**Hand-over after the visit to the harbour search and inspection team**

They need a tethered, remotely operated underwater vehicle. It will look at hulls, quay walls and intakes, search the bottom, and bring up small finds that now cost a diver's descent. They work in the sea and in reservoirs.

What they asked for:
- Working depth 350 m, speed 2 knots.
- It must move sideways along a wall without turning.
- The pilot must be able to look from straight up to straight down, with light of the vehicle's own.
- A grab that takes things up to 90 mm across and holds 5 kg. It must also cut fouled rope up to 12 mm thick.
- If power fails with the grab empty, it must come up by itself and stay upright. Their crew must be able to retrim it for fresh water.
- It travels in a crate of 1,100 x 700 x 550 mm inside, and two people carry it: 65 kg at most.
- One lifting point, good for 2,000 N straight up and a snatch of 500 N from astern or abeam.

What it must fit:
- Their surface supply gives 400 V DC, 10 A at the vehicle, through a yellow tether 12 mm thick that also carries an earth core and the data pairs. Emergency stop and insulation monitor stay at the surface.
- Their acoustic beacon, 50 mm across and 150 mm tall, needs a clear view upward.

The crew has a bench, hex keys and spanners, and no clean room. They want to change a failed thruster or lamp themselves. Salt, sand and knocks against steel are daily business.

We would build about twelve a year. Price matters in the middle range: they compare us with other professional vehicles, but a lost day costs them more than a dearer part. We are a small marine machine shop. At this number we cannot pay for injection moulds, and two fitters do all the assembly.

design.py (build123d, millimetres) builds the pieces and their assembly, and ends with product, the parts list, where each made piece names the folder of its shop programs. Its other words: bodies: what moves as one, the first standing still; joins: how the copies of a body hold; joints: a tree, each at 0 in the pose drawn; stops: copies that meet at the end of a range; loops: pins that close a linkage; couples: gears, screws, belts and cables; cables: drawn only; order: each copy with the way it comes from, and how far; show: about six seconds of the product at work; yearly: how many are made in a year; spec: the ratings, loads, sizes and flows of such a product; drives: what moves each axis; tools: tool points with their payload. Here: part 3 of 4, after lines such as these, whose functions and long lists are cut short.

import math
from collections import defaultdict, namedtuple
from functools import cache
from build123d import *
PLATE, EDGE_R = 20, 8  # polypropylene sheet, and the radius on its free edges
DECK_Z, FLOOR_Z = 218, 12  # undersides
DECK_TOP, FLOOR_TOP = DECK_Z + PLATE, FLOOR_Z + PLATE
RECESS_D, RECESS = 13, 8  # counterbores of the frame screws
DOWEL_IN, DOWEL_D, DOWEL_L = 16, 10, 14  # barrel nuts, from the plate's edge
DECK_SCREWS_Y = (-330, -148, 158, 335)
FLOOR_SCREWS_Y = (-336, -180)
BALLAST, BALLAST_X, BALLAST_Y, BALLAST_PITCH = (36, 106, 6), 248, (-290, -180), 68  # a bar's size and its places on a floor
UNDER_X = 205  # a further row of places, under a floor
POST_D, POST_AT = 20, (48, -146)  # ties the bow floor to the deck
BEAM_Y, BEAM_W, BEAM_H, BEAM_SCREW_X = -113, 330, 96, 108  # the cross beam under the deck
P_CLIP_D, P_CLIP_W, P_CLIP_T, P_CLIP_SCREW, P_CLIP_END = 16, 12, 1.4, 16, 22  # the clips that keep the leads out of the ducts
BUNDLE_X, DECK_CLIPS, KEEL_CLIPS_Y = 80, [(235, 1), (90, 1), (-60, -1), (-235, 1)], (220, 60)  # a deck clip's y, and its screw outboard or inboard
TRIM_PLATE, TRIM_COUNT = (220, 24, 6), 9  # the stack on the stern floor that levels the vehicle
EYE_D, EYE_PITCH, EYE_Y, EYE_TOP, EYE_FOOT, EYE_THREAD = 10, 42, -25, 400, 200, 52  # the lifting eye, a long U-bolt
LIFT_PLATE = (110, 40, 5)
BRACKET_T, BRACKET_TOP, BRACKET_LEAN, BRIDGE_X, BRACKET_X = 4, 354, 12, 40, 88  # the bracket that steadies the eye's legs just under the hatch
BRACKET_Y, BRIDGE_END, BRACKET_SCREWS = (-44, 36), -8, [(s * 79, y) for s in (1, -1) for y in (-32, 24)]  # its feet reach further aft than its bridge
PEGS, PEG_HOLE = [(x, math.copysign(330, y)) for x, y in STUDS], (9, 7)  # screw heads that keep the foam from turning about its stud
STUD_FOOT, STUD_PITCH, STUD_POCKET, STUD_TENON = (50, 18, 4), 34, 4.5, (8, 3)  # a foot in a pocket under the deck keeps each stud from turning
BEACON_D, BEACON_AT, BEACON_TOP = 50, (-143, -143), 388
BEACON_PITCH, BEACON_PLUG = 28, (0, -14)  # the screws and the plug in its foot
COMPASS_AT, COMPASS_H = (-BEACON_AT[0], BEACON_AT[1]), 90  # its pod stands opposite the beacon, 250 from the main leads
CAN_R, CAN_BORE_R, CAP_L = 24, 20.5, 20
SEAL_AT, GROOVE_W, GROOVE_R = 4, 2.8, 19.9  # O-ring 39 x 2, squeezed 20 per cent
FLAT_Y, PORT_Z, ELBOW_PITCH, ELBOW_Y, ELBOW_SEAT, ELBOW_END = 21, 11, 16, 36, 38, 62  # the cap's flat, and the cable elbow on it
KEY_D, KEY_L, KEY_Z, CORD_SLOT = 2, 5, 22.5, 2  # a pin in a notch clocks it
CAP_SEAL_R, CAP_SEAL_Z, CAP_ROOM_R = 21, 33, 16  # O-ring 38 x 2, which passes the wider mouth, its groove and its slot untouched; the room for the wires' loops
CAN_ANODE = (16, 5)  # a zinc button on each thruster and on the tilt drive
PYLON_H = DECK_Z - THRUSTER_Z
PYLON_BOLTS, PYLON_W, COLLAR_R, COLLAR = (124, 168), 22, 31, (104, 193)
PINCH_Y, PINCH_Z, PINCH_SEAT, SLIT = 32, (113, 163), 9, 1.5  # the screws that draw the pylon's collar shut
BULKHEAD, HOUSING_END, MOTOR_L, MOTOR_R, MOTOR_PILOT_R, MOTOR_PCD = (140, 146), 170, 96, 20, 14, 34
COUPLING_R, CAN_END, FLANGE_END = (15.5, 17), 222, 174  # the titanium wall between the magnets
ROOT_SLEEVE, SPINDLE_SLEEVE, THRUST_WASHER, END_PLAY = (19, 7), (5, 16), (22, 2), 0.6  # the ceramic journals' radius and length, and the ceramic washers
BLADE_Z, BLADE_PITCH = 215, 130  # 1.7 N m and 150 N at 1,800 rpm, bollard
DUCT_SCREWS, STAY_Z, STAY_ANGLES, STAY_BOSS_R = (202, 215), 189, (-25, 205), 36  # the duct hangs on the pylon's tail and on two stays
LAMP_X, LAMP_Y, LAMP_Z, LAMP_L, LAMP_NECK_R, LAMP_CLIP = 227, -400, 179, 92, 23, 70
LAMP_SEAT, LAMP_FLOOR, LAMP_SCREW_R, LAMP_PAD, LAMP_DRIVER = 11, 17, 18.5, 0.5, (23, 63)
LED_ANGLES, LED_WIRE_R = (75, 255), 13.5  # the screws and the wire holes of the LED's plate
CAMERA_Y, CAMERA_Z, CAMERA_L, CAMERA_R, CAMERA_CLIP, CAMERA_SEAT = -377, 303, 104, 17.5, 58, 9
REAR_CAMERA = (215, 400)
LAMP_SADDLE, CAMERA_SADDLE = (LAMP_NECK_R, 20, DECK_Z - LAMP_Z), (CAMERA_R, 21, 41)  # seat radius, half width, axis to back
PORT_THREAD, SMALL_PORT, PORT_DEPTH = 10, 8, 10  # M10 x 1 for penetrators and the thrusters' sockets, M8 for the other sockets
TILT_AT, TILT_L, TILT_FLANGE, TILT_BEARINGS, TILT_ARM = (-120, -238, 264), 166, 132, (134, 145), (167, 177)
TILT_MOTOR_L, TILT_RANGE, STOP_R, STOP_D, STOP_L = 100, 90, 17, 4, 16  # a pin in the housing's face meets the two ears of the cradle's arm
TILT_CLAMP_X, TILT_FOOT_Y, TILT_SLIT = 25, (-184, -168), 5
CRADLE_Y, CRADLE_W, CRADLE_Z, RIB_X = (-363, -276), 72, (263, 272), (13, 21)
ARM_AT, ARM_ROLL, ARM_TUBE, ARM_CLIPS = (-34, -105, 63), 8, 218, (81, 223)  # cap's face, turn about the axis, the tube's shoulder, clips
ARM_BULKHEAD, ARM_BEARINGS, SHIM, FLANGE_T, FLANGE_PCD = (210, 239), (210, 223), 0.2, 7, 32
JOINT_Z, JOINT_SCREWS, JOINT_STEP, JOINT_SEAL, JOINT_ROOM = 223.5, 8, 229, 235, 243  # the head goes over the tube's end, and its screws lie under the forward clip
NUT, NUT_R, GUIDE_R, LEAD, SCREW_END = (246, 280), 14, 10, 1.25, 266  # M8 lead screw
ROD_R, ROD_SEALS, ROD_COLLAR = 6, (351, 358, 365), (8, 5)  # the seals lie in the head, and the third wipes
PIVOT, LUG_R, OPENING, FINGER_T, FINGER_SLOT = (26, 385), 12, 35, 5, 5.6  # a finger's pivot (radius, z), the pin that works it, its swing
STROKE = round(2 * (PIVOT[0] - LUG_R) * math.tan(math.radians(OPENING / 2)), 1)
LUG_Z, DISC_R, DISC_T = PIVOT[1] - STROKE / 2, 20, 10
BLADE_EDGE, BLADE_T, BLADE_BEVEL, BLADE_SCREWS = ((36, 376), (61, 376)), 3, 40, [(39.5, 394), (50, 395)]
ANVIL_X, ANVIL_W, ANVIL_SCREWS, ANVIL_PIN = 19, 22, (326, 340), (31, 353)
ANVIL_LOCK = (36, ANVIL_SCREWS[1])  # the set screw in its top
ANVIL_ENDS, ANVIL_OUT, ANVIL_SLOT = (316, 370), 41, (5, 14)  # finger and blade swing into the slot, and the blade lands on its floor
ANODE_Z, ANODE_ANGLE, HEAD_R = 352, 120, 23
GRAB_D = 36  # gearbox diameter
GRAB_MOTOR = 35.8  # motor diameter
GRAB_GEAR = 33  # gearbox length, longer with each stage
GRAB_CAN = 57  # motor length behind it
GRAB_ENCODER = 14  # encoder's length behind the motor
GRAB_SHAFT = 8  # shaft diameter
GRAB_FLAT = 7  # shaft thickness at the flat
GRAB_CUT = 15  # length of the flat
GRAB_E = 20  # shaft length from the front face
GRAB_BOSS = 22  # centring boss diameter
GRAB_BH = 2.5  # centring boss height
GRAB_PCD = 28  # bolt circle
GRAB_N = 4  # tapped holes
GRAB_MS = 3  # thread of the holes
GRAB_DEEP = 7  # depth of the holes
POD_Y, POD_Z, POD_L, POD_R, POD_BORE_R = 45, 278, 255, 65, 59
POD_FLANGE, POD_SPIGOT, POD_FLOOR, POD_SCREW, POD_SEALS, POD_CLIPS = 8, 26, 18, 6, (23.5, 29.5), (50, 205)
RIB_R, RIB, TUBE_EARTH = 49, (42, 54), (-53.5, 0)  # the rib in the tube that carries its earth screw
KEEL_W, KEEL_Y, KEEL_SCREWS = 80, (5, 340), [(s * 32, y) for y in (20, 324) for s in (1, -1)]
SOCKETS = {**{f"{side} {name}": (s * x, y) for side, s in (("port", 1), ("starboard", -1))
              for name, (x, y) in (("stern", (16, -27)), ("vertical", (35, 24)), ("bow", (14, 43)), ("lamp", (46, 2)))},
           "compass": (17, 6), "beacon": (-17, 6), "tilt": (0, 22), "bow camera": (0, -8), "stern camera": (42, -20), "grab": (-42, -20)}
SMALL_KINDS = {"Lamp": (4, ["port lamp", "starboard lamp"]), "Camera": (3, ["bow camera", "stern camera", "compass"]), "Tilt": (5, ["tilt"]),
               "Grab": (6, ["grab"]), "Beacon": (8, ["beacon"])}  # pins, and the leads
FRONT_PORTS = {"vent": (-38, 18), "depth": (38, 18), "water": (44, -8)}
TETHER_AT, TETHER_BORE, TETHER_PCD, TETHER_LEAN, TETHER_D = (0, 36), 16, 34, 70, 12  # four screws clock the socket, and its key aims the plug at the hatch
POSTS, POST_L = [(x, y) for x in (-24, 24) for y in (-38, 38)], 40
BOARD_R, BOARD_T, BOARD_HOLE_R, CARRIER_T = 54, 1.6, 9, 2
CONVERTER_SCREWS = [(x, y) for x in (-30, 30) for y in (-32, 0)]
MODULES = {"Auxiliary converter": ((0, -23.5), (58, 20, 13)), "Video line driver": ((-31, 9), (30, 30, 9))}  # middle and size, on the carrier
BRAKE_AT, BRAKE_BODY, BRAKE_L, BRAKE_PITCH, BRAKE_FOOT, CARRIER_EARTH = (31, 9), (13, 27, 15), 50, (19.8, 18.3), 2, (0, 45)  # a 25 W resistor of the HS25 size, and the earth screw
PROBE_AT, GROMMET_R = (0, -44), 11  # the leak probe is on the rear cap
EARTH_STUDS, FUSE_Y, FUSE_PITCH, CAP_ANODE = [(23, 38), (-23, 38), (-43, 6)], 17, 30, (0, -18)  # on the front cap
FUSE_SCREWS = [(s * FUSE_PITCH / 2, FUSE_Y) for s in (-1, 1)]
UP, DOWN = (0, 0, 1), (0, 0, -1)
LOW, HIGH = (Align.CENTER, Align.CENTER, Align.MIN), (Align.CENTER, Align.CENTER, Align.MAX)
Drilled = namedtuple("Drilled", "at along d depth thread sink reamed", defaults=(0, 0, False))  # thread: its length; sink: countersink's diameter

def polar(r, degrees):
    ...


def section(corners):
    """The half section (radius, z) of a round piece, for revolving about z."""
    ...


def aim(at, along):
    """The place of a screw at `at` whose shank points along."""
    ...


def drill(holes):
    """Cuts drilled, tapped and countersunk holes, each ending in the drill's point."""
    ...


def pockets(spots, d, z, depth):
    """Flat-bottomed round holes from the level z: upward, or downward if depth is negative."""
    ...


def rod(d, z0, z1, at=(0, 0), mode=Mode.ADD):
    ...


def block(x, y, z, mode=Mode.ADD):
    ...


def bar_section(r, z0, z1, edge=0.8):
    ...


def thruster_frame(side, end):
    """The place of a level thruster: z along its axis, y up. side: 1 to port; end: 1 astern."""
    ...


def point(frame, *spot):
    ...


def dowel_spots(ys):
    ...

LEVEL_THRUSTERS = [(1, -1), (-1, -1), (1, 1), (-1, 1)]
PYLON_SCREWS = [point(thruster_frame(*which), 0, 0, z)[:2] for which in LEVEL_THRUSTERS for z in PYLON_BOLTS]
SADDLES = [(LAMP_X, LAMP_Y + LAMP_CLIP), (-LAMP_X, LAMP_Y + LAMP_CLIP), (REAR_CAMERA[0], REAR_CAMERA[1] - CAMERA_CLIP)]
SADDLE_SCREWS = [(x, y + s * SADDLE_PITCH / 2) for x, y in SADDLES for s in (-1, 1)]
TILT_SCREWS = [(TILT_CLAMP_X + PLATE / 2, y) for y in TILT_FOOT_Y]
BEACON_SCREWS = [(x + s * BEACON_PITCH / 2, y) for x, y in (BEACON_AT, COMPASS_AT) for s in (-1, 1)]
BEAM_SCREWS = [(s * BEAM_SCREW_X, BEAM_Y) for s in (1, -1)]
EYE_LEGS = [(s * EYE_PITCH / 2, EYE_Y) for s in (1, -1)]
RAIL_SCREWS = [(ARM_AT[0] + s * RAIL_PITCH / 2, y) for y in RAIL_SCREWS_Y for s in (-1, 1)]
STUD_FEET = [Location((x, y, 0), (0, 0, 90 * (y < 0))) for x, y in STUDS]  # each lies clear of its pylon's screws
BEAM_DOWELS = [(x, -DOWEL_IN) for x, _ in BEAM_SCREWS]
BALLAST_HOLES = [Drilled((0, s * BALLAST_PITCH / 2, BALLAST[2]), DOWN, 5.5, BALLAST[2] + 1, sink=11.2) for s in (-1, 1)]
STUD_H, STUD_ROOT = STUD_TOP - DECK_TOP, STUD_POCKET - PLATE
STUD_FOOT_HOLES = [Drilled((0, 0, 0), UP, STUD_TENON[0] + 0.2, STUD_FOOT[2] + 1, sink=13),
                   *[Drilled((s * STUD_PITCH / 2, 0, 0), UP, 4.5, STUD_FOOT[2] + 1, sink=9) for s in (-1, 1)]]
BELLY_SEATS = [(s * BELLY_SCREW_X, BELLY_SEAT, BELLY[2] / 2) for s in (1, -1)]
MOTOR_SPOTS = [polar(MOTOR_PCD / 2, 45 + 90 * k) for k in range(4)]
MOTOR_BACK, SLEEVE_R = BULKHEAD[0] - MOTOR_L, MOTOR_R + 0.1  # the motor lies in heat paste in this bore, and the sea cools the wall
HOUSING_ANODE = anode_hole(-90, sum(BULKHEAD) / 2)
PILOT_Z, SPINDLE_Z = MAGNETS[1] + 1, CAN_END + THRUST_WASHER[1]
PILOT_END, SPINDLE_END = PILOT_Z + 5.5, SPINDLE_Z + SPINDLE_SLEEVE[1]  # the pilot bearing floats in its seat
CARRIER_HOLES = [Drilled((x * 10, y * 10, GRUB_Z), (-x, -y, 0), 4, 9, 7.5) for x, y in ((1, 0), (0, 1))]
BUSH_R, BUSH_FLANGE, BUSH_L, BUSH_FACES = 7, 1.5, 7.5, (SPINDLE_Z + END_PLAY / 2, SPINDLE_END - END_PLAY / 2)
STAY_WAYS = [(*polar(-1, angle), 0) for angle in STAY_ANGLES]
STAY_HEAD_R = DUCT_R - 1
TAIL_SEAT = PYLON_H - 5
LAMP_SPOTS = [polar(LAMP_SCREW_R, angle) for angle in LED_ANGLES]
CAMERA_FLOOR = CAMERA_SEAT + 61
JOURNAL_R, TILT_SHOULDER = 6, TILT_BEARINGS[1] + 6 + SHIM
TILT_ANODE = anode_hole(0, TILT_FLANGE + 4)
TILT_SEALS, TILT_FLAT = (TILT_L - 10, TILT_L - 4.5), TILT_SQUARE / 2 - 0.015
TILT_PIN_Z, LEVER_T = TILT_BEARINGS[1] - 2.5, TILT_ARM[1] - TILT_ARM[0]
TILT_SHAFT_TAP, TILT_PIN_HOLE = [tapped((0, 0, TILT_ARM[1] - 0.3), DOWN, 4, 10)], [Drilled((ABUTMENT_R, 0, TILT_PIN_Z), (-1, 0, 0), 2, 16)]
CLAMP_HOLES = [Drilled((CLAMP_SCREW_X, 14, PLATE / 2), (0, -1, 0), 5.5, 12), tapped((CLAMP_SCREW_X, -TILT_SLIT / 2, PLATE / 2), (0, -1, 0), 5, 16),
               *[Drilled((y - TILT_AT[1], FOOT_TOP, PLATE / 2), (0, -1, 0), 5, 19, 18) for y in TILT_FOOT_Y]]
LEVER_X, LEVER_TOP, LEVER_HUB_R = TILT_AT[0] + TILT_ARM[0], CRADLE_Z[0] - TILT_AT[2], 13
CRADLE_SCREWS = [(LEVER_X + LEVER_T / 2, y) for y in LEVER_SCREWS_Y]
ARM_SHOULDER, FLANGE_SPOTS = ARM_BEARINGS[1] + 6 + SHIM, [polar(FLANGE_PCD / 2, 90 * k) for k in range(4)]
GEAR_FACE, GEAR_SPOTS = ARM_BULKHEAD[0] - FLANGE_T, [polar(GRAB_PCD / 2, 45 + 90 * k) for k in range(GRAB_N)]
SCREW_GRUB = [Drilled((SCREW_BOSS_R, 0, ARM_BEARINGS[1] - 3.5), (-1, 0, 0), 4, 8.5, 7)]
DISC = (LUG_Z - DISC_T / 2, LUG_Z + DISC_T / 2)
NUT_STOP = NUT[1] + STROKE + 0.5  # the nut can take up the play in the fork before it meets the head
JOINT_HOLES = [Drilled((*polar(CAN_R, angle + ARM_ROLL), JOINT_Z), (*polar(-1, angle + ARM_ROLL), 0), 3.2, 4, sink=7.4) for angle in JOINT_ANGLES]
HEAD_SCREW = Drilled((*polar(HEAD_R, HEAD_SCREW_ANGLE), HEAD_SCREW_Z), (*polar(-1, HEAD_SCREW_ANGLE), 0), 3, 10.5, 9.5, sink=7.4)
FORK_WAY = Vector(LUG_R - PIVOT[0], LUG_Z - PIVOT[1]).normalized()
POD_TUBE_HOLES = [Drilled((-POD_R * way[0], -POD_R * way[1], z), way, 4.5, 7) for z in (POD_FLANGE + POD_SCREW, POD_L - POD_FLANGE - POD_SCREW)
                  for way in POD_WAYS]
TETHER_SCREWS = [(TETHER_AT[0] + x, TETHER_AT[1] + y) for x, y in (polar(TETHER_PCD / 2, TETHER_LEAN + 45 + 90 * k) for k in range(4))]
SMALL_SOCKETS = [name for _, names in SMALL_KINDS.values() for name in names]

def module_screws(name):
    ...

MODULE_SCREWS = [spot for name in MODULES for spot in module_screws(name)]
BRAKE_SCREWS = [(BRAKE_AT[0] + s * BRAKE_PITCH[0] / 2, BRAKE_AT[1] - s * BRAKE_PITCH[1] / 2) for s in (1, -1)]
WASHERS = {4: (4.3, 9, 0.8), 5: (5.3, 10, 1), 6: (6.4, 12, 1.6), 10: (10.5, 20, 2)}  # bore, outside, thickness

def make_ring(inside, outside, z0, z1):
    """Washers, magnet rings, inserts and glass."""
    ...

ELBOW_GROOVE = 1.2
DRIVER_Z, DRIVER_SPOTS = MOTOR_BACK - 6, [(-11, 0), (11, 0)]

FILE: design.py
def make_tilt_motor():
    with BuildPart() as motor:
        rod(28, TILT_FLANGE - TILT_MOTOR_L, TILT_FLANGE - 3)
        rod(40, TILT_FLANGE - 3, TILT_FLANGE)
        rod(23.96, TILT_FLANGE, TILT_BEARINGS[0])
        rod(20, TILT_BEARINGS[0] - 0.5, TILT_BEARINGS[0], mode=Mode.SUBTRACT)
        rod(6.1, TILT_FLANGE - 12, TILT_BEARINGS[0], mode=Mode.SUBTRACT)
        pockets(MOTOR_SPOTS, 3.4, TILT_FLANGE, -3)
    return motor.part


def make_tilt_motor_shaft():
    with BuildPart() as shaft:
        rod(5.98, TILT_FLANGE - 12, TILT_FLANGE + 15)
        drill(TILT_PIN_HOLE)
    return shaft.part


GEAR_BACK, GRAB_PLUG_Y = GEAR_FACE - GRAB_GEAR - GRAB_CAN - GRAB_ENCODER, -GRAB_MOTOR * 0.2


def make_grab_gearbox():
    with BuildPart() as box:
        with Locations((0, 0, -GRAB_GEAR / 2)):
            Cylinder(GRAB_D / 2, GRAB_GEAR)
        chamfer(box.edges(), 0.4)
        with BuildSketch(Plane.XY.offset(-GRAB_DEEP - 1), Plane.XY.offset(2 - GRAB_GEAR)):
            Circle(GRAB_D / 2)
            Circle(GRAB_D / 2 - 0.4, mode=Mode.SUBTRACT)
        extrude(amount=0.5, mode=Mode.SUBTRACT)  # joints of front cover, ring gear and motor flange
        with Locations((0, 0, GRAB_BH / 2)):
            Cylinder(GRAB_BOSS / 2, GRAB_BH)
        with PolarLocations(GRAB_PCD / 2, GRAB_N, 45):
            Cylinder(GRAB_MS / 2, 2 * GRAB_DEEP, mode=Mode.SUBTRACT)
        Cylinder(GRAB_SHAFT / 2 + 0.1, 2 * GRAB_DEEP, mode=Mode.SUBTRACT)
    return box.part


def make_grab_motor():
    end = -GRAB_GEAR - GRAB_CAN
    with BuildPart() as motor:
        with Locations((0, 0, end + GRAB_CAN / 2)):
            Cylinder(GRAB_MOTOR / 2, GRAB_CAN)
        fillet(motor.edges().group_by(Axis.Z)[0], GRAB_MOTOR * 0.03)
        with Locations((0, 0, end + GRAB_CAN * 0.45)):
            Cylinder(GRAB_MOTOR / 2 + 0.08, GRAB_CAN * 0.6)  # flux ring rolled round the can
        rod(GRAB_MOTOR * 0.9, end - GRAB_ENCODER, end)  # encoder under its cap
        with Locations((0, GRAB_PLUG_Y, end - GRAB_ENCODER - 2)):
            Box(15, 5, 5)  # six-way plug
        with Locations((0, GRAB_PLUG_Y, end - GRAB_ENCODER - 3)):
            Box(13, 3.6, 4, mode=Mode.SUBTRACT)
    return motor.part


def make_grab_shaft():
    with BuildPart() as shaft:
        with Locations((0, 0, (GRAB_E - GRAB_DEEP) / 2)):
            Cylinder(GRAB_SHAFT / 2, GRAB_E + GRAB_DEEP)
        chamfer(shaft.edges().group_by(Axis.Z)[-1], 0.4)
        with Locations((GRAB_FLAT, 0, GRAB_E - GRAB_CUT / 2)):
            Box(GRAB_SHAFT, GRAB_SHAFT, GRAB_CUT, mode=Mode.SUBTRACT)  # the flat
    return shaft.part


ANGLE_H, ANGLE_OUT, LEAD_D = 11, 22, 6


def make_angle_penetrator():
    """Screws in toward -z; its lead leaves along x."""
    with BuildPart() as plug:
        rod(PORT_THREAD, -PORT_DEPTH, 0)
        with BuildSketch():
            RegularPolygon(8, 6, major_radius=False)
        extrude(amount=3)
        rod(LEAD_D + 9, 3, ANGLE_H + LEAD_D / 2 + 3)
        with Locations(Location((0, 0, ANGLE_H), (0, 90, 0))):
            Cone(LEAD_D / 2 + 2.5, LEAD_D / 2 + 1, ANGLE_OUT, align=LOW)
    return plug.part


TETHER_FLANGE, TETHER_BARREL, TETHER_RING, TETHER_H, TETHER_OUT = 4, (22, 18), (9, 21), 29, 36


def make_tether_socket():
    with BuildPart() as socket:
        rod(TETHER_BORE - 0.05, -PORT_DEPTH, 0)
        rod(TETHER_PCD + 9, 0, TETHER_FLANGE)
        rod(TETHER_BARREL[0], TETHER_FLANGE, TETHER_BARREL[1])
        pockets([polar(TETHER_PCD / 2, 45 + 90 * k) for k in range(4)], 4.4, 0, TETHER_FLANGE)
    return socket.part


def make_tether_plug():
    """Goes on straight, and its ring locks it; the tether leaves along x."""
    r, end = TETHER_BARREL[0] / 2, TETHER_BARREL[1]
    with BuildPart() as plug:
        revolve(section([(r, TETHER_RING[0]), (15, TETHER_RING[0]), (15, TETHER_RING[1]), (12, TETHER_RING[1]), (12, TETHER_H + 12, 4), (0, TETHER_H + 12),
                         (0, end), (r, end)]))
        with Locations(Location((0, 0, TETHER_H), (0, 90, 0))):
            Cone(TETHER_D / 2 + 3, TETHER_D / 2 + 1, TETHER_OUT, align=LOW)
    return plug.part


SOCKET_H, PLUG_END = 14, 40
LARGE, SMALL = (PORT_THREAD, 16, 12, 17), (SMALL_PORT, 11, 8, 12)  # a connector's stud, its hexagon, its barrel and its locking sleeve


def make_socket(size=LARGE):
    stud, flats, barrel, _ = size
    with BuildPart() as socket:
        rod(stud, -PORT_DEPTH, 0)
        with BuildSketch():
            RegularPolygon(flats / 2, 6, major_radius=False)
        extrude(amount=4)
        rod(barrel, 4, SOCKET_H)
    return socket.part


def make_plug(size=LARGE):
    bore, sleeve = size[2] / 2, size[3] / 2
    with BuildPart() as plug:
        revolve(section([(bore, 5), (sleeve, 5), (sleeve, 24), (bore + 0.5, 26), (4, PLUG_END), (0, PLUG_END), (0, SOCKET_H), (bore, SOCKET_H)]))
    return plug.part


def make_water_contact():
    with BuildPart() as contact:
        rod(PORT_THREAD, -PORT_DEPTH, 0)
        with BuildSketch():
            RegularPolygon(8, 6, major_radius=False)
        extrude(amount=6)
        for x in (-4, 4):
            rod(2, 6, 11, (x, 0))
    return contact.part


def make_depth_sensor():
    with BuildPart() as sensor:
        rod(PORT_THREAD, -PORT_DEPTH, 0)
        with BuildSketch():
            RegularPolygon(8, 6, major_radius=False)
        extrude(amount=9)
        rod(3, 5, 9, mode=Mode.SUBTRACT)
    return sensor.part


def make_vent_plug():
    """The housing is pumped down through its port to prove the seals."""
    with BuildPart() as plug:
        rod(PORT_THREAD, -PORT_DEPTH, 0)
        with BuildSketch():
            RegularPolygon(8, 6, major_radius=False)
        extrude(amount=6)
    return plug.part


FUSE_H, FUSE_EAR, FUSE_TAG_X = 13, 2, 8


def make_inlet_fuse():
    with BuildPart() as holder:
        block((-FUSE_PITCH / 2 - 4, FUSE_PITCH / 2 + 4), (-5, 5), (0, FUSE_EAR))
        block((-11.5, 11.5), (-5, 5), (FUSE_EAR, FUSE_H))
        pockets([(x, 0) for x, _ in FUSE_SCREWS], 3.4, 0, FUSE_EAR)
    return holder.part


CAP_ANODE_T = 12


def make_cap_anode():
    with BuildPart() as anode:
        revolve(section(bar_section(15, 0, CAP_ANODE_T, 1)))
        drill([Drilled((0, 0, CAP_ANODE_T), DOWN, 5.5, CAP_ANODE_T + 1, sink=11.2)])
    return anode.part


def make_board_post():
    with BuildPart() as post:
        with BuildSketch():
            RegularPolygon(3.5, 6, major_radius=False)
        extrude(amount=POST_L)
        rod(4, -8, 0)
        rod(4, POST_L - 10, POST_L, mode=Mode.SUBTRACT)
    return post.part


CONVERTER_H = 32


def make_bus_converter():
    with BuildPart() as converter:
        block((-36, 36), (-36, 6), (0, 3))
        block((-25, 25), (-36, 6), (3, CONVERTER_H))
        pockets(CONVERTER_SCREWS, 4.4, 0, 3)
    return converter.part


def make_grommet():
    with BuildPart() as grommet:
        lip = GROMMET_R + 2
        revolve(section([(BOARD_HOLE_R, -1.5, 0.7), (lip, -1.5, 0.7), (lip, 0), (GROMMET_R, 0), (GROMMET_R, CARRIER_T), (lip, CARRIER_T),
                         (lip, CARRIER_T + 1.5, 0.7), (BOARD_HOLE_R, CARRIER_T + 1.5, 0.7)]))
    return grommet.part


LUG_T, LUG_END = 0.8, 16


def make_earth_lug():
    """Its barrel points along -y."""
    with BuildPart() as lug:
        rod(8, 0, LUG_T)
        block((-2, 2), (-9, 0), (0, LUG_T))
        with Locations(Location((0, -8, 2), (90, 0, 0))):
            Cylinder(1.9, LUG_END - 8, align=LOW)
        rod(4.3, 0, LUG_T, mode=Mode.SUBTRACT)
    return lug.part


def make_module(name):
    (x, y), (length, width, height) = MODULES[name]
    with BuildPart() as module:
        block((x - length / 2, x + length / 2), (y - width / 2, y + width / 2), (0, 5))
        block((x - length / 2 + 7, x + length / 2 - 7), (y - width / 2 + 1, y + width / 2 - 1), (5, height))
        pockets(module_screws(name), 3, 0, 5)
    return module.part


def make_brake_resistor():
    """Lies along y on the carrier, with a foot on each side and a terminal at each end."""
    (x, y), (width, length, height) = BRAKE_AT, BRAKE_BODY
    with BuildPart() as resistor:
        with Locations((x, y, 0)):
            Box(width, length, height, align=LOW)
        chamfer(resistor.edges().filter_by(Axis.Y).group_by(Axis.Z)[-1], 4)
        with Locations(*[(*spot, 0) for spot in BRAKE_SCREWS]):
            Box(8, 8, BRAKE_FOOT, align=LOW)
        with Locations(Location((x, y, height / 2), (90, 0, 0))):
            Cylinder(1.2, BRAKE_L)
        pockets(BRAKE_SCREWS, 3.2, 0, BRAKE_FOOT)
    return resistor.part


LED_TOP = LAMP_FLOOR - LAMP_PAD - 2


def make_thermal_pad():
    with BuildPart() as pad:
        add(make_ring(30, 44, LAMP_FLOOR - LAMP_PAD, LAMP_FLOOR))
        pockets(LAMP_SPOTS, 3.2, LAMP_FLOOR, -LAMP_PAD)
    return pad.part


def make_led_plate():
    with BuildPart() as plate:
        rod(44, LED_TOP, LED_TOP + 2)
        pockets(LAMP_SPOTS, 3.2, LED_TOP, 2)
        pockets([polar(LED_WIRE_R, angle) for angle in LED_ANGLES], 2.8, LED_TOP, 2)
    return plate.part


def make_led_carrier():
    with BuildPart() as carrier:
        with Locations(Location((0, 0, LED_TOP), (0, 0, LED_ANGLES[0]))):
            Box(24, 24, 1, align=HIGH)
    return carrier.part


def make_camera_module():
    with BuildPart() as module:
        revolve(section([(0, CAMERA_SEAT + 2), (4, CAMERA_SEAT + 3), (5, CAMERA_SEAT + 3), (7, CAMERA_SEAT + 0.5), (8, CAMERA_SEAT + 0.5), (8, CAMERA_SEAT + 8),
                         (10.95, CAMERA_SEAT + 8), (10.95, CAMERA_FLOOR), (0, CAMERA_FLOOR)]))
    return module.part


BEACON_H, BEACON_TAIL, FOOT_SPOTS = BEACON_TOP - DECK_TOP, 18, [(s * BEACON_PITCH / 2, 0) for s in (-1, 1)]


def make_beacon(high=BEACON_H):
    """The compass has a pod with the same foot."""
    r = BEACON_D / 2
    with BuildPart() as beacon:
        revolve(section([(0, 0), (r, 0), (r, high - 32), (r - 1, high - 32), (r - 1, high - 30), (r, high - 30), (r, high - 1, 3), (0, high + 1)]))
        rod(12, -BEACON_TAIL, 0, BEACON_PLUG)
        pockets(FOOT_SPOTS, 5, 0, 14)
    return beacon.part

def make_can_anode():
    """Sits on a can, about the x axis."""
    top = CAN_R + CAN_ANODE[1]
    with BuildPart() as anode:
        with BuildSketch(Plane.YZ.offset(top)):
            Circle(CAN_ANODE[0] / 2)
        extrude(amount=-CAN_ANODE[1] - 2)
        Cylinder(CAN_R, 30, mode=Mode.SUBTRACT)
        drill([Drilled((top, 0, 0), (-1, 0, 0), 3.4, 8, sink=6.8)])
    return anode.part


def make_anode():
    """Sits on the grab's head, about the x axis."""
    with BuildPart() as anode:
        with BuildSketch(Plane.YZ.offset(HEAD_R - 2)):
            SlotOverall(24, 11, rotation=90)
        extrude(amount=8)
        Cylinder(HEAD_R, 30, mode=Mode.SUBTRACT)
        drill([Drilled((HEAD_R + 6, 0, 0), (-1, 0, 0), 4.4, 8, sink=9)])
    return anode.part


HOOK_WIRE, HOOK_L, HOOK_R = 6, 70, (9, 14)


def make_snap_hook():
    """Stands in the y-z plane on the middle of its lower bend."""
    a, b = HOOK_R
    with BuildPart() as hook:
        with BuildSketch(Plane.YZ) as shape:
            with BuildLine():
                lean = math.degrees(math.asin((b - a) / (HOOK_L - a - b)))
                lower, upper = CenterArc((0, a), a, 180 + lean, 180 - 2 * lean), CenterArc((0, HOOK_L - b), b, -lean, 180 + 2 * lean)
                Line(lower @ 1, upper @ 0)
                gate = Line(upper @ 1, lower @ 0)
            make_face()
        path = shape.sketch.wire()
        sweep(Face(Wire.make_circle(HOOK_WIRE / 2, Plane(path @ 0, z_dir=path % 0))), path)
        with Locations(Plane(Plane.YZ.from_local_coords(gate @ 0.3), z_dir=Plane.YZ.from_local_coords(gate % 0))):  # the sleeve that locks its gate
            Cylinder(HOOK_WIRE / 2 + 1.3, 20)
    return hook.part


# ================================================================ where every copy goes, unit by unit, in the order of assembly
places, bodies = defaultdict(list), defaultdict(list, frame=[])
joins, order, joints, drives, cables, loops, stops = [], [], [], [], [], [], []
HERE = Location()


class Unit:
    """What is built aside as one: it names each copy, keeps its place and notes the step that puts it in."""

    def __init__(self, name, frame=HERE):
        self.name, self.frame, self.steps = name, frame, []

    def at(self, *spot):
        return point(self.frame, *spot)

    def way(self, along, place=HERE):
        return [round(v, 5) for v in (Location((0, 0, 0), self.frame.orientation) * Location((0, 0, 0), place.orientation) * Pos(*along)).position]

    def copy(self, piece, place=HERE, body=None):
        places[piece].append(self.frame * place)
        name = f"{piece}-{len(places[piece])}"
        if body:
            bodies[body].append(name)
        return name

    def step(self, names, way=None, travel=30, **words):
        self.steps.append({"put": names, **({"from": self.way(way), "travel": travel} if way else {}), **words})

    def put(self, piece, place=HERE, way=None, travel=30, body=None, **words):
        name = self.copy(piece, place, body)
        self.step([name], way, travel, **words)
        return name

    def drive_in(self, piece, spots, travel=45, body=None):
        """Screws, nuts and plugs: each comes along its own axis."""
        return [self.put(piece, place, (Location((0, 0, 0), place.orientation) * Pos(*UP)).position, travel, body) for place in spots]

    def bolt(self, d, length, spots, body=None):
        """Cap screws that bear on plastic, each with its washer."""
        spots = list(spots)
        self.step([self.copy(f"Washer M{d}", place, body) for place in spots], (Location((0, 0, 0), spots[0].orientation) * Pos(*UP)).position)
        self.drive_in(f"Screw M{d}x{length}", [place * Pos(0, 0, WASHERS[d][2]) for place in spots], body=body)

    def take(self, unit, way, travel):
        order.append({"group": unit.name, "steps": unit.steps})
        self.step(["@" + unit.name], way, travel)


def down(spots, z):
    return [aim((*spot, z), DOWN) for spot in spots]


def up(spots, z):
    return [aim((*spot, z), UP) for spot in spots]


def lead(d, corners, finish="black rubber", last=None, body="frame"):
    """A cable along straight runs between corners, with bends of three diameters' radius."""
    spots = [Vector(c) for c in corners]
    runs = [(b - a).normalized() for a, b in zip(spots, spots[1:])]
    through = [(spots[0], runs[0])]
    for corner, before, after in zip(spots[1:], runs, runs[1:]):
        reach = 3 * d * math.tan(math.radians(before.get_angle(after)) / 2)
        through += [(corner - before * reach, before), (corner + after * reach, after)]
    through = [[body, [round(v, 2) for v in spot], [round(v, 3) for v in run]] for spot, run in [*through, (spots[-1], runs[-1])]]
    through[-1][0] = last or body
    cables.append({"d": d, "finish": finish, "through": through})


def twin(unit, start, z, end, d=1.8, laps=1, body="frame"):
    """A red and a black wire through a can, from the corners (y, z) of start to those of end; the signal cores lie with them, simplified.
    Their loops at the level z pay out, so that they are plugged while the can is open."""
    span, pitch = 6.5 * d, math.copysign(d + 0.4, end[-1][1] - z)
    for s, colour in ((1, "red"), (-1, "black")):
        near, far = s * d / 2, s * (d / 2 + span)
        turns = [(x, y, z + (k + share) * pitch) for k in range(laps)
                 for x, y, share in ((s * span, near, 0), (s * span, far, 0.25), (-s * span, far, 0.75), (-s * span, near, 1))]
        corners = [*[(near, y + near, at) for y, at in start], (0, near, z), *turns, (0, near, z + laps * pitch), *[(0, y + near, at) for y, at in end]]
        lead(d, [unit.at(*corner) for corner in corners], colour + " plastic", body=body)


def fit_bearing(unit, size, z, way, body, shaft):
    inner, outer = unit.copy(f"Bearing {size} inner ring", Pos(0, 0, z), body), unit.copy(f"Bearing {size} outer ring", Pos(0, 0, z))
    unit.step([inner, outer], way, 45)
    joins.append([inner, shaft, "press"])
    return outer


def close_can(unit, plug):
    """Pushes the end cap, with its seal and its lead, into the back of a can whose wires are plugged, and locks it with the cord."""
    cap = Unit(unit.name + " cap", unit.frame)
    lid = cap.put("End cap")
    joins.append([cap.drive_in("Cap pin", [aim((0, KEY_L - CAN_R, KEY_Z), (0, 1, 0))], 10)[0], lid, "press"])
    cap.put("Cap O-ring", Pos(0, 0, CAP_SEAL_Z), UP)
    cap.put("Elbow O-ring", aim((0, FLAT_Y + ELBOW_GROOVE / 2, PORT_Z), (0, -1, 0)), (0, 1, 0))
    cap.put("Cable elbow", way=(0, 1, 0))
    elbow_screws = [aim((s * ELBOW_PITCH / 2, ELBOW_SEAT, PORT_Z), (0, -1, 0)) for s in (-1, 1)]
    cap.drive_in("Screw M3x25", elbow_screws)
    unit.take(cap, DOWN, 70)
    unit.put("Cap cord", in_place="threaded")
    twin(unit, [(FLAT_Y + 11, PORT_Z), (0, PORT_Z)], CAP_L + 2.8, plug)


def fit_anode(unit, hole):
    """Its screw goes into a bare thread, and so joins it to all the can's metal."""
    place = Location(Plane((0, 0, hole.at[2]), x_dir=-Vector(hole.along), z_dir=UP))
    unit.put("Can anode", place, tuple(-Vector(hole.along)), 15)
    unit.drive_in("Countersunk screw M3x10", [place * aim((CAN_R + CAN_ANODE[1], 0, 0), (-1, 0, 0))], 20)


HUB_WASHER, FLOAT_WASHER = (6.6, 22, 2), (5.3, 15, 1.2)


def thruster(name, frame, hand):
    unit, body = Unit(name, frame), name + " propeller"
    drive = Unit(name + " motor", frame)
    motor, shaft = drive.copy("Thruster motor"), drive.copy("Thruster motor shaft", body=body)
    drive.step([motor, shaft])
    drive.put("Motor driver", way=DOWN)
    drive.drive_in("Screw M3x12", up(DRIVER_SPOTS, DRIVER_Z - BOARD_T))
    for k, colour in enumerate(("brown", "black", "grey", "white")):  # three phases, and the Hall sensors' lead
        lead(1.8, [drive.at(*polar(13, 45 + 90 * k), z) for z in (DRIVER_Z, MOTOR_BACK)], colour + " plastic")
    rotor = Unit(name + " rotor", frame)
    carrier = rotor.put("Magnet carrier", body=body)
    inner = rotor.put("Inner magnet ring", way=UP, travel=45, body=body)
    fit_bearing(rotor, 688, PILOT_Z, UP, body, carrier)
    can = Unit(name + " coupling can", frame)
    wall = can.put("Coupling can")
    can.put("Can O-ring", Pos(0, 0, HOUSING_END - SEAL_AT), DOWN)
    joins.append([can.put("Root sleeve", way=UP, travel=85), wall, "glue"])
    screw = Unit(name + " screw", frame)
    propeller = screw.put(hand + " propeller", body=body)
    for z, way in zip(BUSH_FACES, (DOWN, UP)):
        joins.append([screw.put("Hub bush", aim((0, 0, z), way), way, 60, body), propeller, "press"])
    outer = screw.put("Outer magnet ring", way=DOWN, travel=45, body=body)
    front_bush = screw.put("Front bush", way=DOWN, body=body)
    # The inner magnet ring pulls the outer one round through the can's wall. With 3 between the magnets and iron behind both, it slips at about
    # 5 N m when hot, above the motor's peak of 3.6.
    joins.extend([[inner, carrier, "glue"], [outer, propeller, "glue"], [front_bush, propeller, "glue"]])
    unit_housing = unit.put("Motor housing")
    unit.take(drive, DOWN, 200)
    unit.drive_in("Screw M3x12", down(MOTOR_SPOTS, BULKHEAD[1]), 80)
    unit.take(rotor, UP, 30)
    unit.drive_in("Set screw M4x6", [aim(hole.at, hole.along) * Pos(0, 0, -1) for hole in CARRIER_HOLES], 15, body)
    unit.take(can, UP, 70)
    mount = Unit(name + " pylon", frame)
    pylon = mount.put("Pylon")
    for z in PYLON_BOLTS:
        mount.put("Barrel nut", Location(Plane((0, PYLON_H - DOWEL_IN, z), x_dir=(0, 1, 0), z_dir=(-1, 0, 0))), (-1, 0, 0))
    bosses = [aim((*polar(STAY_BOSS_R, angle), STAY_Z), way) for angle, way in zip(STAY_ANGLES, STAY_WAYS)]
    joins.extend([insert, pylon, "press"] for insert in mount.drive_in("Stay insert", bosses, 15))  # knurled, and melted in
    unit.take(mount, UP, 155)
    unit.drive_in("Lock nut M4", [Location(Plane((-PINCH_SEAT, PINCH_Y, z), x_dir=UP, z_dir=(-1, 0, 0))) for z in PINCH_Z], 25)
    unit.bolt(4, 25, [aim((PINCH_SEAT, PINCH_Y, z), (-1, 0, 0)) for z in PINCH_Z])
    joins.append([pylon, unit_housing, "clamp"])
    fit_anode(unit, HOUSING_ANODE)
    close_can(unit, [(0, DRIVER_Z - 7)])
    unit.put("Thrust washer", Pos(0, 0, CAN_END), UP, 40)
    unit.put("Spindle sleeve", way=UP, travel=40)
    unit.take(screw, UP, 85)
    unit.put("Thrust washer", Pos(0, 0, SPINDLE_END), UP)
    unit.put("Hub washer", Pos(0, 0, SPINDLE_END + THRUST_WASHER[1]), UP)
    unit.drive_in("Lock nut M6", [Pos(0, 0, SPINDLE_END + THRUST_WASHER[1] + HUB_WASHER[2])])
    unit.put("Duct", way=UP, travel=80)
    unit.drive_in("Screw M4x16", [aim((0, TAIL_SEAT, z), (0, -1, 0)) for z in DUCT_SCREWS])
    unit.step([unit.copy("Stay tube", boss) for boss in bosses], DOWN)
    unit.drive_in("Stay screw", [aim((*polar(STAY_HEAD_R, angle), STAY_Z), way) for angle, way in zip(STAY_ANGLES, STAY_WAYS)], 60)
    joints.append({"name": name, "type": "hinge", "on": "frame", "moves": body, "at": unit.at(0, 0, BLADE_Z), "axis": unit.way(UP)})
    drives.append({"joint": name, "by": [motor, shaft], "rated": 1.8, "peak": 3.6, "speed": 10800})  # 7,700 rpm through 4.3 : 1
    return unit


def window_stack(unit, kind, seat, body=None):
    unit.put(kind + " O-ring", Pos(0, 0, seat + 0.8), DOWN, body=body)
    unit.put(kind + " window", way=DOWN, body=body)
    unit.put(kind + " bezel", way=DOWN, body=body)


def lamp(name, frame, exit_angle):
    """The lead goes in first, and is plugged to the driver in front of the open body. The LED's plate holds the driver on its step, through a pad."""
    unit = Unit(name, frame)
    shell = unit.put("Lamp body")
    unit.drive_in("Angle penetrator", [Location((0, 0, LAMP_L), (0, 0, exit_angle))])
    twin(unit, [(0, LAMP_L - PORT_DEPTH)], LAMP_L - 16, [(0, LAMP_DRIVER[1])], 1, 3)
    unit.put("Lamp driver", way=DOWN, travel=75)
    unit.put("Driver pad", way=DOWN)
    unit.put("Thermal pad", way=DOWN)
    led = [unit.copy("LED " + piece) for piece in ("plate", "carrier", "emitter")]
    unit.step(led, DOWN)
    joins.extend([*pair, "glue"] for pair in zip(led[1:], led))  # bonded by the LED's maker
    unit.drive_in("Button screw M3x8", up(LAMP_SPOTS, LED_TOP))
    for angle, colour in zip(LED_ANGLES, ("red", "black")):  # through the plate to the LED's pads
        way = [(11.5, 0, LAMP_DRIVER[0]), (11.5, 0, LAMP_DRIVER[0] - 1), (LED_WIRE_R, 0, LAMP_FLOOR + 1), (LED_WIRE_R, 0, LED_TOP - 1.6),
               (LED_WIRE_R, 6, LED_TOP - 1.6), (10, 10, LED_TOP - 1.5)]
        lead(1, [point(frame * Rot(0, 0, angle), *corner) for corner in way], colour + " plastic")
    window_stack(unit, "Lamp", LAMP_SEAT)
    return unit, shell


def camera(name, frame, exit_angle, body=None):
    """The lead goes in first, and is plugged to the module in front of the open body. The window holds the module on its step, through a ring."""
    unit = Unit(name, frame)
    shell = unit.put("Camera body", body=body)
    unit.drive_in("Angle penetrator", [Location((0, 0, CAMERA_L), (0, 0, exit_angle))], body=body)
    twin(unit, [(0, CAMERA_L - PORT_DEPTH)], CAMERA_L - 18, [(0, CAMERA_FLOOR)], 1, 3, body or "frame")
    unit.put("Camera module", way=DOWN, travel=70, body=body)
    unit.put("Lens ring", way=DOWN, body=body)
    window_stack(unit, "Camera", CAMERA_SEAT, body)
    return unit, shell


def strap_camera(unit, place, shell, seat, body=None):
    liner = unit.put("Clip liner", place, point(Location((0, 0, 0), place.orientation), 0, 1, 0), body=body)
    clip = unit.put("Camera clip", place, body=body, in_place="opened")
    joins.extend([[clip, liner, "clamp"], [liner, shell, "clamp"], [clip, seat, "clamp"]])


def lengthwise(at, end=1, top=1):
    """A frame whose z points aft (end 1) or forward (-1) and whose y points up (top 1) or down."""
    return Location(Plane(at, x_dir=(-end * top, 0, 0), z_dir=(0, end, 0)))


def carried_shaft(unit, shaft_piece, size, bearings, body):
    """A shaft with its two bearings."""
    spindle = Unit(unit.name + " spindle", unit.frame)
    shaft = spindle.put(shaft_piece, body=body)
    fit_bearing(spindle, size, bearings[0], DOWN, body, shaft)
    fit_bearing(spindle, size, bearings[1], UP, body, shaft)
    return spindle, shaft


def tilt_drive():
    unit = Unit("tilt drive", Location(Plane(TILT_AT, x_dir=(0, 0, -1), z_dir=(1, 0, 0))))  # its y points aft
    drive, (spindle, shaft) = Unit("tilt motor", unit.frame), carried_shaft(unit, "Tilt shaft", 71901, TILT_BEARINGS, "cradle")
    pair = [drive.copy("Tilt motor"), drive.copy("Tilt motor shaft", body="cradle")]
    drive.step(pair)
    drive.take(spindle, UP, 30)
    joins.append([drive.drive_in("Spring pin", [aim((8, 0, TILT_PIN_Z), (-1, 0, 0))], 25, "cradle")[0], shaft, "press"])
    for z in TILT_SEALS:
        drive.put("Tilt O-ring", Pos(0, 0, z), UP, body="cradle")
    housing = unit.put("Tilt housing")
    stop = unit.put("Stop pin", Pos(0, STOP_R, TILT_L - STOP_L / 2), UP, 15)
    joins.append([stop, housing, "press"])
    unit.put("Shim ring", Pos(0, 0, TILT_SHOULDER - SHIM), DOWN, 150)
    unit.take(drive, DOWN, 170)
    unit.drive_in("Screw M3x10", up(MOTOR_SPOTS, TILT_FLANGE - 3), 125)
    close_can(unit, [(0, TILT_FLANGE - TILT_MOTOR_L)])
    fit_anode(unit, TILT_ANODE)
    clamp_place = unit.frame.inverse() * Location(Plane((TILT_CLAMP_X, *TILT_AT[1:]), x_dir=(0, 1, 0), z_dir=(1, 0, 0)))
    joins.append([unit.put("Tilt clamp", clamp_place, UP, 50), housing, "clamp"])
    unit.drive_in("Screw M5x30", [clamp_place * aim(CLAMP_HOLES[0].at, (0, -1, 0))])
    head = Unit("camera head")
    cradle = head.put("Cradle", Pos(0, *TILT_AT[1:]), body="cradle")
    lever = head.put("Cradle arm", Location(Plane((LEVER_X, *TILT_AT[1:]), x_dir=(0, 1, 0), z_dir=(1, 0, 0))), DOWN, body="cradle")
    head.bolt(4, 16, down([(x, TILT_AT[1] + y) for x, y in CRADLE_SCREWS], CRADLE_Z[1]), "cradle")
    front, shell = camera("bow camera", lengthwise((0, CAMERA_Y, CAMERA_Z)), 0, "cradle")
    head.take(front, UP, 30)
    strap_camera(head, Pos(0, CAMERA_CLIP, 0) * front.frame * Rot(0, 180, 0), shell, cradle, "cradle")
    unit.take(head, UP, 15)
    unit.put("Cradle washer", Pos(0, 0, TILT_ARM[1]), UP, body="cradle")
    unit.drive_in("Button screw M4x10", [Pos(0, 0, TILT_ARM[1] + 1)], body="cradle")
    joints.append({"name": "camera tilt", "type": "hinge", "on": "frame", "moves": "cradle", "at": [0, *TILT_AT[1:]], "axis": [-1, 0, 0],
                   "range": [-TILT_RANGE, TILT_RANGE]})
    stops.extend({"joint": "camera tilt", "at": s * TILT_RANGE, "between": [lever, stop]} for s in (-1, 1))
    drives.append({"joint": "camera tilt", "by": pair, "rated": 2, "peak": 4, "speed": 30})
    return unit, cradle, front


SCREW_TURN = round(STROKE / LEAD * 360)


def grab():
    unit = Unit("grab", lengthwise(ARM_AT, -1))
    drive, (spindle, screw) = Unit("grab motor", unit.frame), carried_shaft(unit, "Lead screw", 71901, ARM_BEARINGS, "lead screw")
    gearbox, motor, shaft = (drive.copy("Grab " + piece, Pos(0, 0, GEAR_FACE), body)
                             for piece, body in (("gearbox", None), ("motor", None), ("shaft", "lead screw")))
    drive.step([gearbox, motor, shaft])
    drive.put("Motor flange", way=UP)
    drive.drive_in("Countersunk screw M3x12", down(GEAR_SPOTS, ARM_BULKHEAD[0] - 0.2))
    drive.take(spindle, UP, 30)
    drive.drive_in("Set screw M4x5", [aim((8, 0, SCREW_GRUB[0].at[2]), (-1, 0, 0))], 15, "lead screw")
    tube = unit.put("Arm tube")
    unit.put("Shim ring", Pos(0, 0, ARM_SHOULDER - SHIM), DOWN, 220)  # chosen to take up the bearings' end play
    unit.take(drive, DOWN, 260)
    unit.drive_in("Screw M3x35", down(FLANGE_SPOTS, ARM_BULKHEAD[1]), 60)
    unit.put("Cap O-ring", Pos(0, 0, JOINT_SEAL), UP)
    close_can(unit, [(0, GEAR_BACK - 40), (GRAB_PLUG_Y, GEAR_BACK - 20), (GRAB_PLUG_Y, GEAR_BACK - 1)])
    hand = Unit("grab head", unit.frame * Rot(0, 0, -ARM_ROLL))
    spider = Unit("finger disc", hand.frame)
    disc = spider.put("Finger disc", body="rod")
    for k in range(3):
        joins.append([spider.drive_in("Grooved pin 3x20", [Rot(0, 0, 120 * k) * aim((LUG_R, -7, LUG_Z), (0, -1, 0))], 40, "rod")[0], disc, "press"])
    head = hand.put("Grab head")
    joins.append([hand.put("Guide pin", Pos(0, GUIDE_R, NUT_STOP - 40), DOWN, 90), head, "press"])
    for z in ROD_SEALS:
        hand.put("Rod O-ring", Pos(0, 0, z), UP, 45)
    nut = hand.put("Lead nut", way=DOWN, travel=70, body="rod")
    hand.put("Push rod", way=UP, travel=130, body="rod")
    hand.take(spider, UP, 25)
    hand.drive_in("Lock nut M8", [Pos(0, 0, DISC[1])], body="rod")
    for k, piece in enumerate(["Cutter finger", "Finger", "Finger"]):
        name, turn = f"finger {k + 1}", Rot(0, 0, 120 * k)
        flat = turn * Location(Plane.XZ) * Pos(0, 0, -FINGER_T / 2)
        hand.put(piece, flat, point(turn, -FORK_WAY.X, 0, -FORK_WAY.Y), 40, name)
        joins.append([hand.drive_in("Grooved pin 4x24", [turn * aim((PIVOT[0], -9, PIVOT[1]), (0, -1, 0))], 45)[0], head, "press"])
        joints.append({"name": name, "type": "hinge", "on": "frame", "moves": name, "at": point(hand.frame * turn, PIVOT[0], 0, PIVOT[1]),
                       "axis": hand.way((0, 1, 0), turn), "range": [0, OPENING]})
        loops.append({"between": [name, "rod"], "type": "slot", "at": point(hand.frame * turn, LUG_R, 0, LUG_Z), "axis": hand.way((0, 1, 0), turn),
                      "along": hand.way((FORK_WAY.X, 0, FORK_WAY.Y), turn)})
    blade = Location(Plane.XZ) * Pos(0, 0, -FINGER_T / 2 - BLADE_T)
    cutter = hand.put("Cutter blade", blade, (0, 1, 0), body="finger 1")
    hand.drive_in("Countersunk screw M3x8", [blade * place for place in up(BLADE_SCREWS, 0)], body="finger 1")
    anvil = Location(Plane((0, -ANVIL_W / 2, 0), x_dir=(1, 0, 0), z_dir=(0, -1, 0))) * Pos(0, 0, -ANVIL_W)
    stops.append({"joint": "grab rod", "at": STROKE, "between": [cutter, hand.put("Anvil", anvil, (1, 0, 0), 45)]})
    hand.drive_in("Countersunk screw M4x30", [aim((ANVIL_OUT - 0.2, 0, z), (-1, 0, 0)) for z in ANVIL_SCREWS])
    hand.drive_in("Set screw M3x8", [anvil * aim((*ANVIL_LOCK, ANVIL_W / 2 - 10), UP)], 15)
    hand.drive_in("Countersunk screw M3x8", [aim(HEAD_SCREW.at, HEAD_SCREW.along) * Pos(0, 0, -0.34)])
    hand.drive_in("Rope guide", [aim((ANVIL_PIN[0], ANVIL_W / 2, ANVIL_PIN[1]), (0, -1, 0))])
    anode = Location((0, 0, ANODE_Z), (0, 0, ANODE_ANGLE))
    hand.put("Anode", anode, (*polar(1, ANODE_ANGLE), 0))
    hand.drive_in("Countersunk screw M4x12", [anode * aim((HEAD_R + 6, 0, 0), (-1, 0, 0))])
    unit.take(hand, UP, 55)
    unit.drive_in("Countersunk screw M3x8", [Rot(0, 0, -ARM_ROLL) * aim(hole.at, hole.along) * Pos(0, 0, -0.34) for hole in JOINT_HOLES], 20)
    joints.append({"name": "grab screw", "type": "hinge", "on": "frame", "moves": "lead screw", "at": unit.at(0, 0, ARM_BEARINGS[1]), "axis": unit.way(DOWN),
                   "range": [0, SCREW_TURN]})
    joints.append({"name": "grab rod", "type": "slide", "on": "frame", "moves": "rod", "at": unit.at(0, 0, ROD_SEALS[0]), "axis": unit.way(UP),
                   "range": [0, STROKE]})
    drives.append({"joint": "grab screw", "by": [gearbox, shaft], "rated": 0.9, "peak": 1.2, "speed": 1200})  # 1,100 N on the rod, and 1,450 N at the current limit
    return unit, tube, [nut, screw], head


def earth(unit, place, screw):
    for k, piece in enumerate(("Earth lug", "Lock washer M4", screw)):
        unit.drive_in(piece, [place * Pos(0, 0, k * LUG_T)])


TUBE_LUG = Location((*TUBE_EARTH, RIB[0]), (180, 0, 0)) * Rot(0, 0, 160)
CONTROL_FACE = POD_FLOOR + POST_L + BOARD_T  # the upper faces of the stack on the rear cap
MODULE_Z = CONTROL_FACE + POST_L + CARRIER_T
FUSE_FACE = MODULE_Z + POST_L + BOARD_T


def housing():
    """The fuse board tops the stack and faces away from the cap: with the stack drawn out, its fuses, plugs and terminals all lie open."""
    front = Unit("front cap", lengthwise((0, POD_Y, POD_Z)))
    rear = Unit("rear cap", lengthwise((0, POD_Y + POD_L, POD_Z), -1))
    for cap, piece in ((front, "Front cap"), (rear, "Rear cap")):
        lid = cap.put(piece)
        for z in POD_SEALS:
            cap.put("Housing O-ring", Pos(0, 0, z), UP)
    front.drive_in("Tether socket", [Pos(*TETHER_AT, 0) * Rot(180, 0, 0) * Rot(0, 0, -TETHER_LEAN)])
    front.drive_in("Screw M4x10", up(TETHER_SCREWS, -TETHER_FLANGE))
    front.drive_in("Water contact", up([FRONT_PORTS["water"]], 0))
    front.drive_in("Vent plug", up([FRONT_PORTS["vent"]], 0))
    front.put("Cap anode", aim((*CAP_ANODE, 0), UP), DOWN)
    front.drive_in("Countersunk screw M5x20", up([CAP_ANODE], -CAP_ANODE_T))
    front.drive_in("Depth sensor", up([FRONT_PORTS["depth"]], 0))
    front.put("Bus converter", Pos(0, 0, POD_FLOOR), UP)
    front.drive_in("Screw M4x10", down(CONVERTER_SCREWS, POD_FLOOR + 3))
    front.put("Inlet fuse", Pos(0, FUSE_Y, POD_FLOOR), UP)
    front.drive_in("Button screw M3x8", down(FUSE_SCREWS, POD_FLOOR + FUSE_EAR))
    for spot in EARTH_STUDS:
        earth(front, Pos(*spot, POD_FLOOR), "Screw M4x8")
    rear.drive_in("Socket", up([spot for name, spot in SOCKETS.items() if name not in SMALL_SOCKETS], 0))
    for kind, (_, names) in SMALL_KINDS.items():
        rear.drive_in(kind + " socket", up([SOCKETS[name] for name in names], 0))
    joins.append([rear.put("Leak probe", Pos(*PROBE_AT, POD_FLOOR), UP), lid, "glue"])
    rear.drive_in("Board post", down(POSTS, POD_FLOOR))
    rear.put("Control board", Pos(0, 0, CONTROL_FACE - BOARD_T), UP)
    rear.drive_in("Board post", down(POSTS, CONTROL_FACE))
    tray = Unit("carrier", rear.frame * Pos(0, 0, MODULE_Z - CARRIER_T))
    tray.put("Carrier")
    tray.put("Grommet", way=UP, travel=10)
    for name in (*MODULES, "Brake resistor"):
        tray.put(name, Pos(0, 0, CARRIER_T), UP)
    tray.drive_in("Button screw M3x6", up(MODULE_SCREWS, 0))
    tray.drive_in("Button screw M3x10", up(BRAKE_SCREWS, 0))
    tray.drive_in("Lock nut M3", down(BRAKE_SCREWS, CARRIER_T + BRAKE_FOOT))
    earth(tray, Pos(*CARRIER_EARTH, CARRIER_T), "Screw M4x10")
    tray.drive_in("Lock nut M4", up([CARRIER_EARTH], 0))
    rear.take(tray, UP, 20)
    rear.drive_in("Board post", down(POSTS, MODULE_Z))
    rear.put("Fuse board", Pos(0, 0, FUSE_FACE - BOARD_T), UP)
    rear.drive_in("Screw M4x10", down(POSTS, FUSE_FACE))
    unit = Unit("electronics housing", front.frame)
    tube = unit.put("Housing tube")
    earth(unit, TUBE_LUG, "Screw M4x8")
    unit.take(rear, UP, 180)
    unit.take(front, DOWN, 60)
    unit.drive_in("Button screw M4x12", [aim(hole.at, hole.along) for hole in POD_TUBE_HOLES])
    return unit, tube, front, rear


# the deck, with all that stands on it or hangs from it
deck = Unit("deck")
deck.put("Deck", Pos(0, 0, DECK_Z))
for x, y in dowel_spots(DECK_SCREWS_Y):
    deck.put("Barrel nut", Location((x, y, DECK_Z + PLATE / 2), (180, 0, 0)), DOWN)
for k, place in enumerate(STUD_FEET):
    stud = Unit(f"stud {k + 1}", Pos(0, 0, DECK_TOP) * place)
    sole = Pos(0, 0, STUD_ROOT - STUD_FOOT[2])
    joins.append([stud.put("Float stud"), stud.put("Stud foot", sole, DOWN, 10), "weld"])
    deck.take(stud, DOWN, 145)
    deck.drive_in("Countersunk screw M4x12", [stud.frame * sole * aim(hole.at, UP) for hole in STUD_FOOT_HOLES[1:]])
eye = Unit("lifting eye")
hoop = eye.put("Lifting eye", Pos(0, EYE_Y, EYE_FOOT))
HOOK_Z = EYE_TOP - EYE_D - HOOK_WIRE / 2 - 0.1
joins.append([eye.put("Snap hook", Pos(0, EYE_Y, HOOK_Z), along=hoop), hoop, "linked"])
eye.put("Eye bracket", Pos(0, 0, DECK_TOP), DOWN, 165)
for spot in EYE_LEGS:
    eye.put("Nut M10", Pos(*spot, DECK_TOP + WASHERS[EYE_D][2]), DOWN, 55)
for spot in EYE_LEGS:
    eye.put("Washer M10", Pos(*spot, DECK_TOP), DOWN, 55)
deck.take(eye, UP, 45)
deck.put("Lift plate", Pos(0, EYE_Y, DECK_Z - LIFT_PLATE[2]), DOWN)
deck.drive_in("Lock nut M10", up(EYE_LEGS, DECK_Z - LIFT_PLATE[2]))
deck.bolt(6, 35, up(BRACKET_SCREWS, DECK_Z + RECESS))
deck.drive_in("Lock nut M6", down(BRACKET_SCREWS, DECK_TOP + BRACKET_T), 25)
keel = deck.put("Keel", Pos(0, 0, DECK_Z - PLATE), DOWN)
deck.bolt(5, 30, down(KEEL_SCREWS, DECK_TOP - RECESS))
beam = Unit("cross beam", Location(Plane((0, BEAM_Y + PLATE / 2, DECK_Z), x_dir=(1, 0, 0), z_dir=(0, -1, 0))))
beam.put("Cross beam")
for spot in BEAM_DOWELS:
    beam.put("Barrel nut", Location(Plane((*spot, PLATE / 2), x_dir=(0, 1, 0), z_dir=DOWN)), DOWN)
deck.take(beam, DOWN, 20)
deck.bolt(6, 35, down(BEAM_SCREWS, DECK_TOP - RECESS))
pod, pod_tube, front_cap, rear_cap = housing()
deck.take(pod, UP, 150)
for z in POD_CLIPS:
    clip = deck.put("Housing clip", pod.frame * Pos(0, 0, z), in_place="opened")
    joins += [[clip, pod_tube, "clamp"], [clip, keel, "clamp"]]
thrusters = {}
for (side, end), name in zip(LEVEL_THRUSTERS, ("port bow", "starboard bow", "port stern", "starboard stern")):
    thrusters[name] = thruster(name + " thruster", thruster_frame(side, end), "Right" if side * end > 0 else "Left")
    deck.take(thrusters[name], DOWN, 40)
deck.bolt(6, 35, down(PYLON_SCREWS, DECK_TOP - RECESS))
hung = [lamp("port lamp", lengthwise((LAMP_X, LAMP_Y, LAMP_Z)), 0), lamp("starboard lamp", lengthwise((-LAMP_X, LAMP_Y, LAMP_Z)), 180),
        camera("stern camera", lengthwise((*REAR_CAMERA, DECK_Z - CAMERA_SADDLE[2]), -1), 180)]
for (unit, shell), kind, spot in zip(hung, ("Lamp", "Lamp", "Camera"), SADDLES):
    saddle = unit.copy(kind + " saddle", unit.frame.inverse() * Location((*spot, DECK_Z), (0, 180, 0)))
    unit.step([saddle], (0, 1, 0))
    strap = unit.frame.inverse() * lengthwise((*spot, unit.at(0, 0, 0)[2]), top=-1)
    if kind == "Camera":
        strap_camera(unit, strap, shell, saddle)
    else:
        clip = unit.put("Lamp clip", strap, in_place="opened")
        joins += [[clip, shell, "clamp"], [clip, saddle, "clamp"]]
    deck.take(unit, DOWN, 30)
deck.bolt(5, 25, down(SADDLE_SCREWS, DECK_TOP - RECESS))
tilt, cradle, bow_camera = tilt_drive()
deck.take(tilt, (0, -1, 0), 60)
deck.bolt(5, 25, down(TILT_SCREWS, DECK_TOP - RECESS))
deck.put("Beacon", Pos(*BEACON_AT, DECK_TOP), UP)
deck.put("Compass module", Pos(*COMPASS_AT, DECK_TOP), UP)
deck.bolt(5, 25, up(BEACON_SCREWS, DECK_Z + RECESS))
p_clips = [Location((s * BUNDLE_X, y, DECK_Z), (180, 0, 90 - 90 * s * out)) for s in (1, -1)
           for y, out in DECK_CLIPS] + [Location((0, y, DECK_Z - PLATE), (180, 0, 0)) for y in KEEL_CLIPS_Y]

deck.drive_in("P clip", p_clips)
deck.bolt(5, 16, [place * Pos(P_CLIP_SCREW, 0, 2 * P_CLIP_T) for place in p_clips])
deck.drive_in("Plug", places["Socket"], 12)
for kind in (*SMALL_KINDS, "Tether"):
    deck.drive_in(kind + " plug", places[kind + " socket"], 10)
deck.drive_in("Screw M5x16", down(PEGS, DECK_TOP))
belly = Pos(0, BEAM_Y + PLATE / 2, DECK_Z - BEAM_H)
deck.put("Belly float", belly, DOWN, 70)
for piece, lift in (("Float washer", 0), ("Screw M5x80", FLOAT_WASHER[2])):
    deck.drive_in(piece, [belly * aim(seat, (0, -1, 0)) * Pos(0, 0, lift) for seat in BELLY_SEATS], 90)

# the two floors, the forward one with the grab
floors = []
BARS_ON = {"bow floor": [(BALLAST_X, BALLAST_Y[0])], "stern floor": [(s * BALLAST_X, y) for s in (1, -1) for y in BALLAST_Y]}
BARS_UNDER = {"bow floor": [(s * UNDER_X, y) for s in (1, -1) for y in BALLAST_Y],
              "stern floor": [(s * UNDER_X, BALLAST_Y[0]) for s in (1, -1)]}  # they stand 6 clear of the ground
for name, turn in (("bow floor", 0), ("stern floor", 180)):
    floor = Unit(name, Rot(0, 0, turn))
    floor.put("Floor", Pos(0, 0, FLOOR_Z))
    for x, y in dowel_spots(FLOOR_SCREWS_Y):
        floor.put("Barrel nut", Location((x, y, FLOOR_Z + PLATE / 2), (180, 0, 0)), DOWN)
    for bars, way in ((down(BARS_ON[name], FLOOR_TOP), UP), (up(BARS_UNDER[name], FLOOR_Z), DOWN)):
        for place in bars:
            floor.put("Ballast bar", place, way)
            floor.drive_in("Countersunk screw M5x20", [place * aim(hole.at, DOWN) for hole in BALLAST_HOLES])
    floors.append(floor)
trim_bolts, trim_top = RAIL_SCREWS[:2], FLOOR_TOP + TRIM_COUNT * TRIM_PLATE[2]  # in the holes that take the grab's rail on the bow floor
for k in range(TRIM_COUNT):
    floors[1].put("Trim plate", Pos(*trim_bolts[1], FLOOR_TOP + k * TRIM_PLATE[2]), UP)
floors[1].bolt(5, 80, up(trim_bolts, FLOOR_Z + RECESS))
floors[1].drive_in("Washer M5", down(trim_bolts, trim_top), 15)
floors[1].drive_in("Lock nut M5", down(trim_bolts, trim_top + WASHERS[5][2]), 15)
rail = floors[0].put("Arm rail", Pos(ARM_AT[0], 0, FLOOR_TOP), UP)
floors[0].bolt(5, 25, up(RAIL_SCREWS, FLOOR_Z + RECESS))
arm, arm_tube, lead_pair, grab_head = grab()
floors[0].take(arm, UP, 40)
for z, held in zip(ARM_CLIPS, (arm_tube, grab_head)):
    clip = floors[0].put("Arm clip", lengthwise((ARM_AT[0], ARM_AT[1] - z, ARM_AT[2])), in_place="opened")
    joins += [[clip, held, "clamp"], [clip, rail, "clamp"]]
floors[0].put("Floor post", Pos(*POST_AT, FLOOR_TOP), UP)
floors[0].bolt(6, 35, up([POST_AT], FLOOR_Z + RECESS))

# the two sides, each with its vertical thruster
sides = []
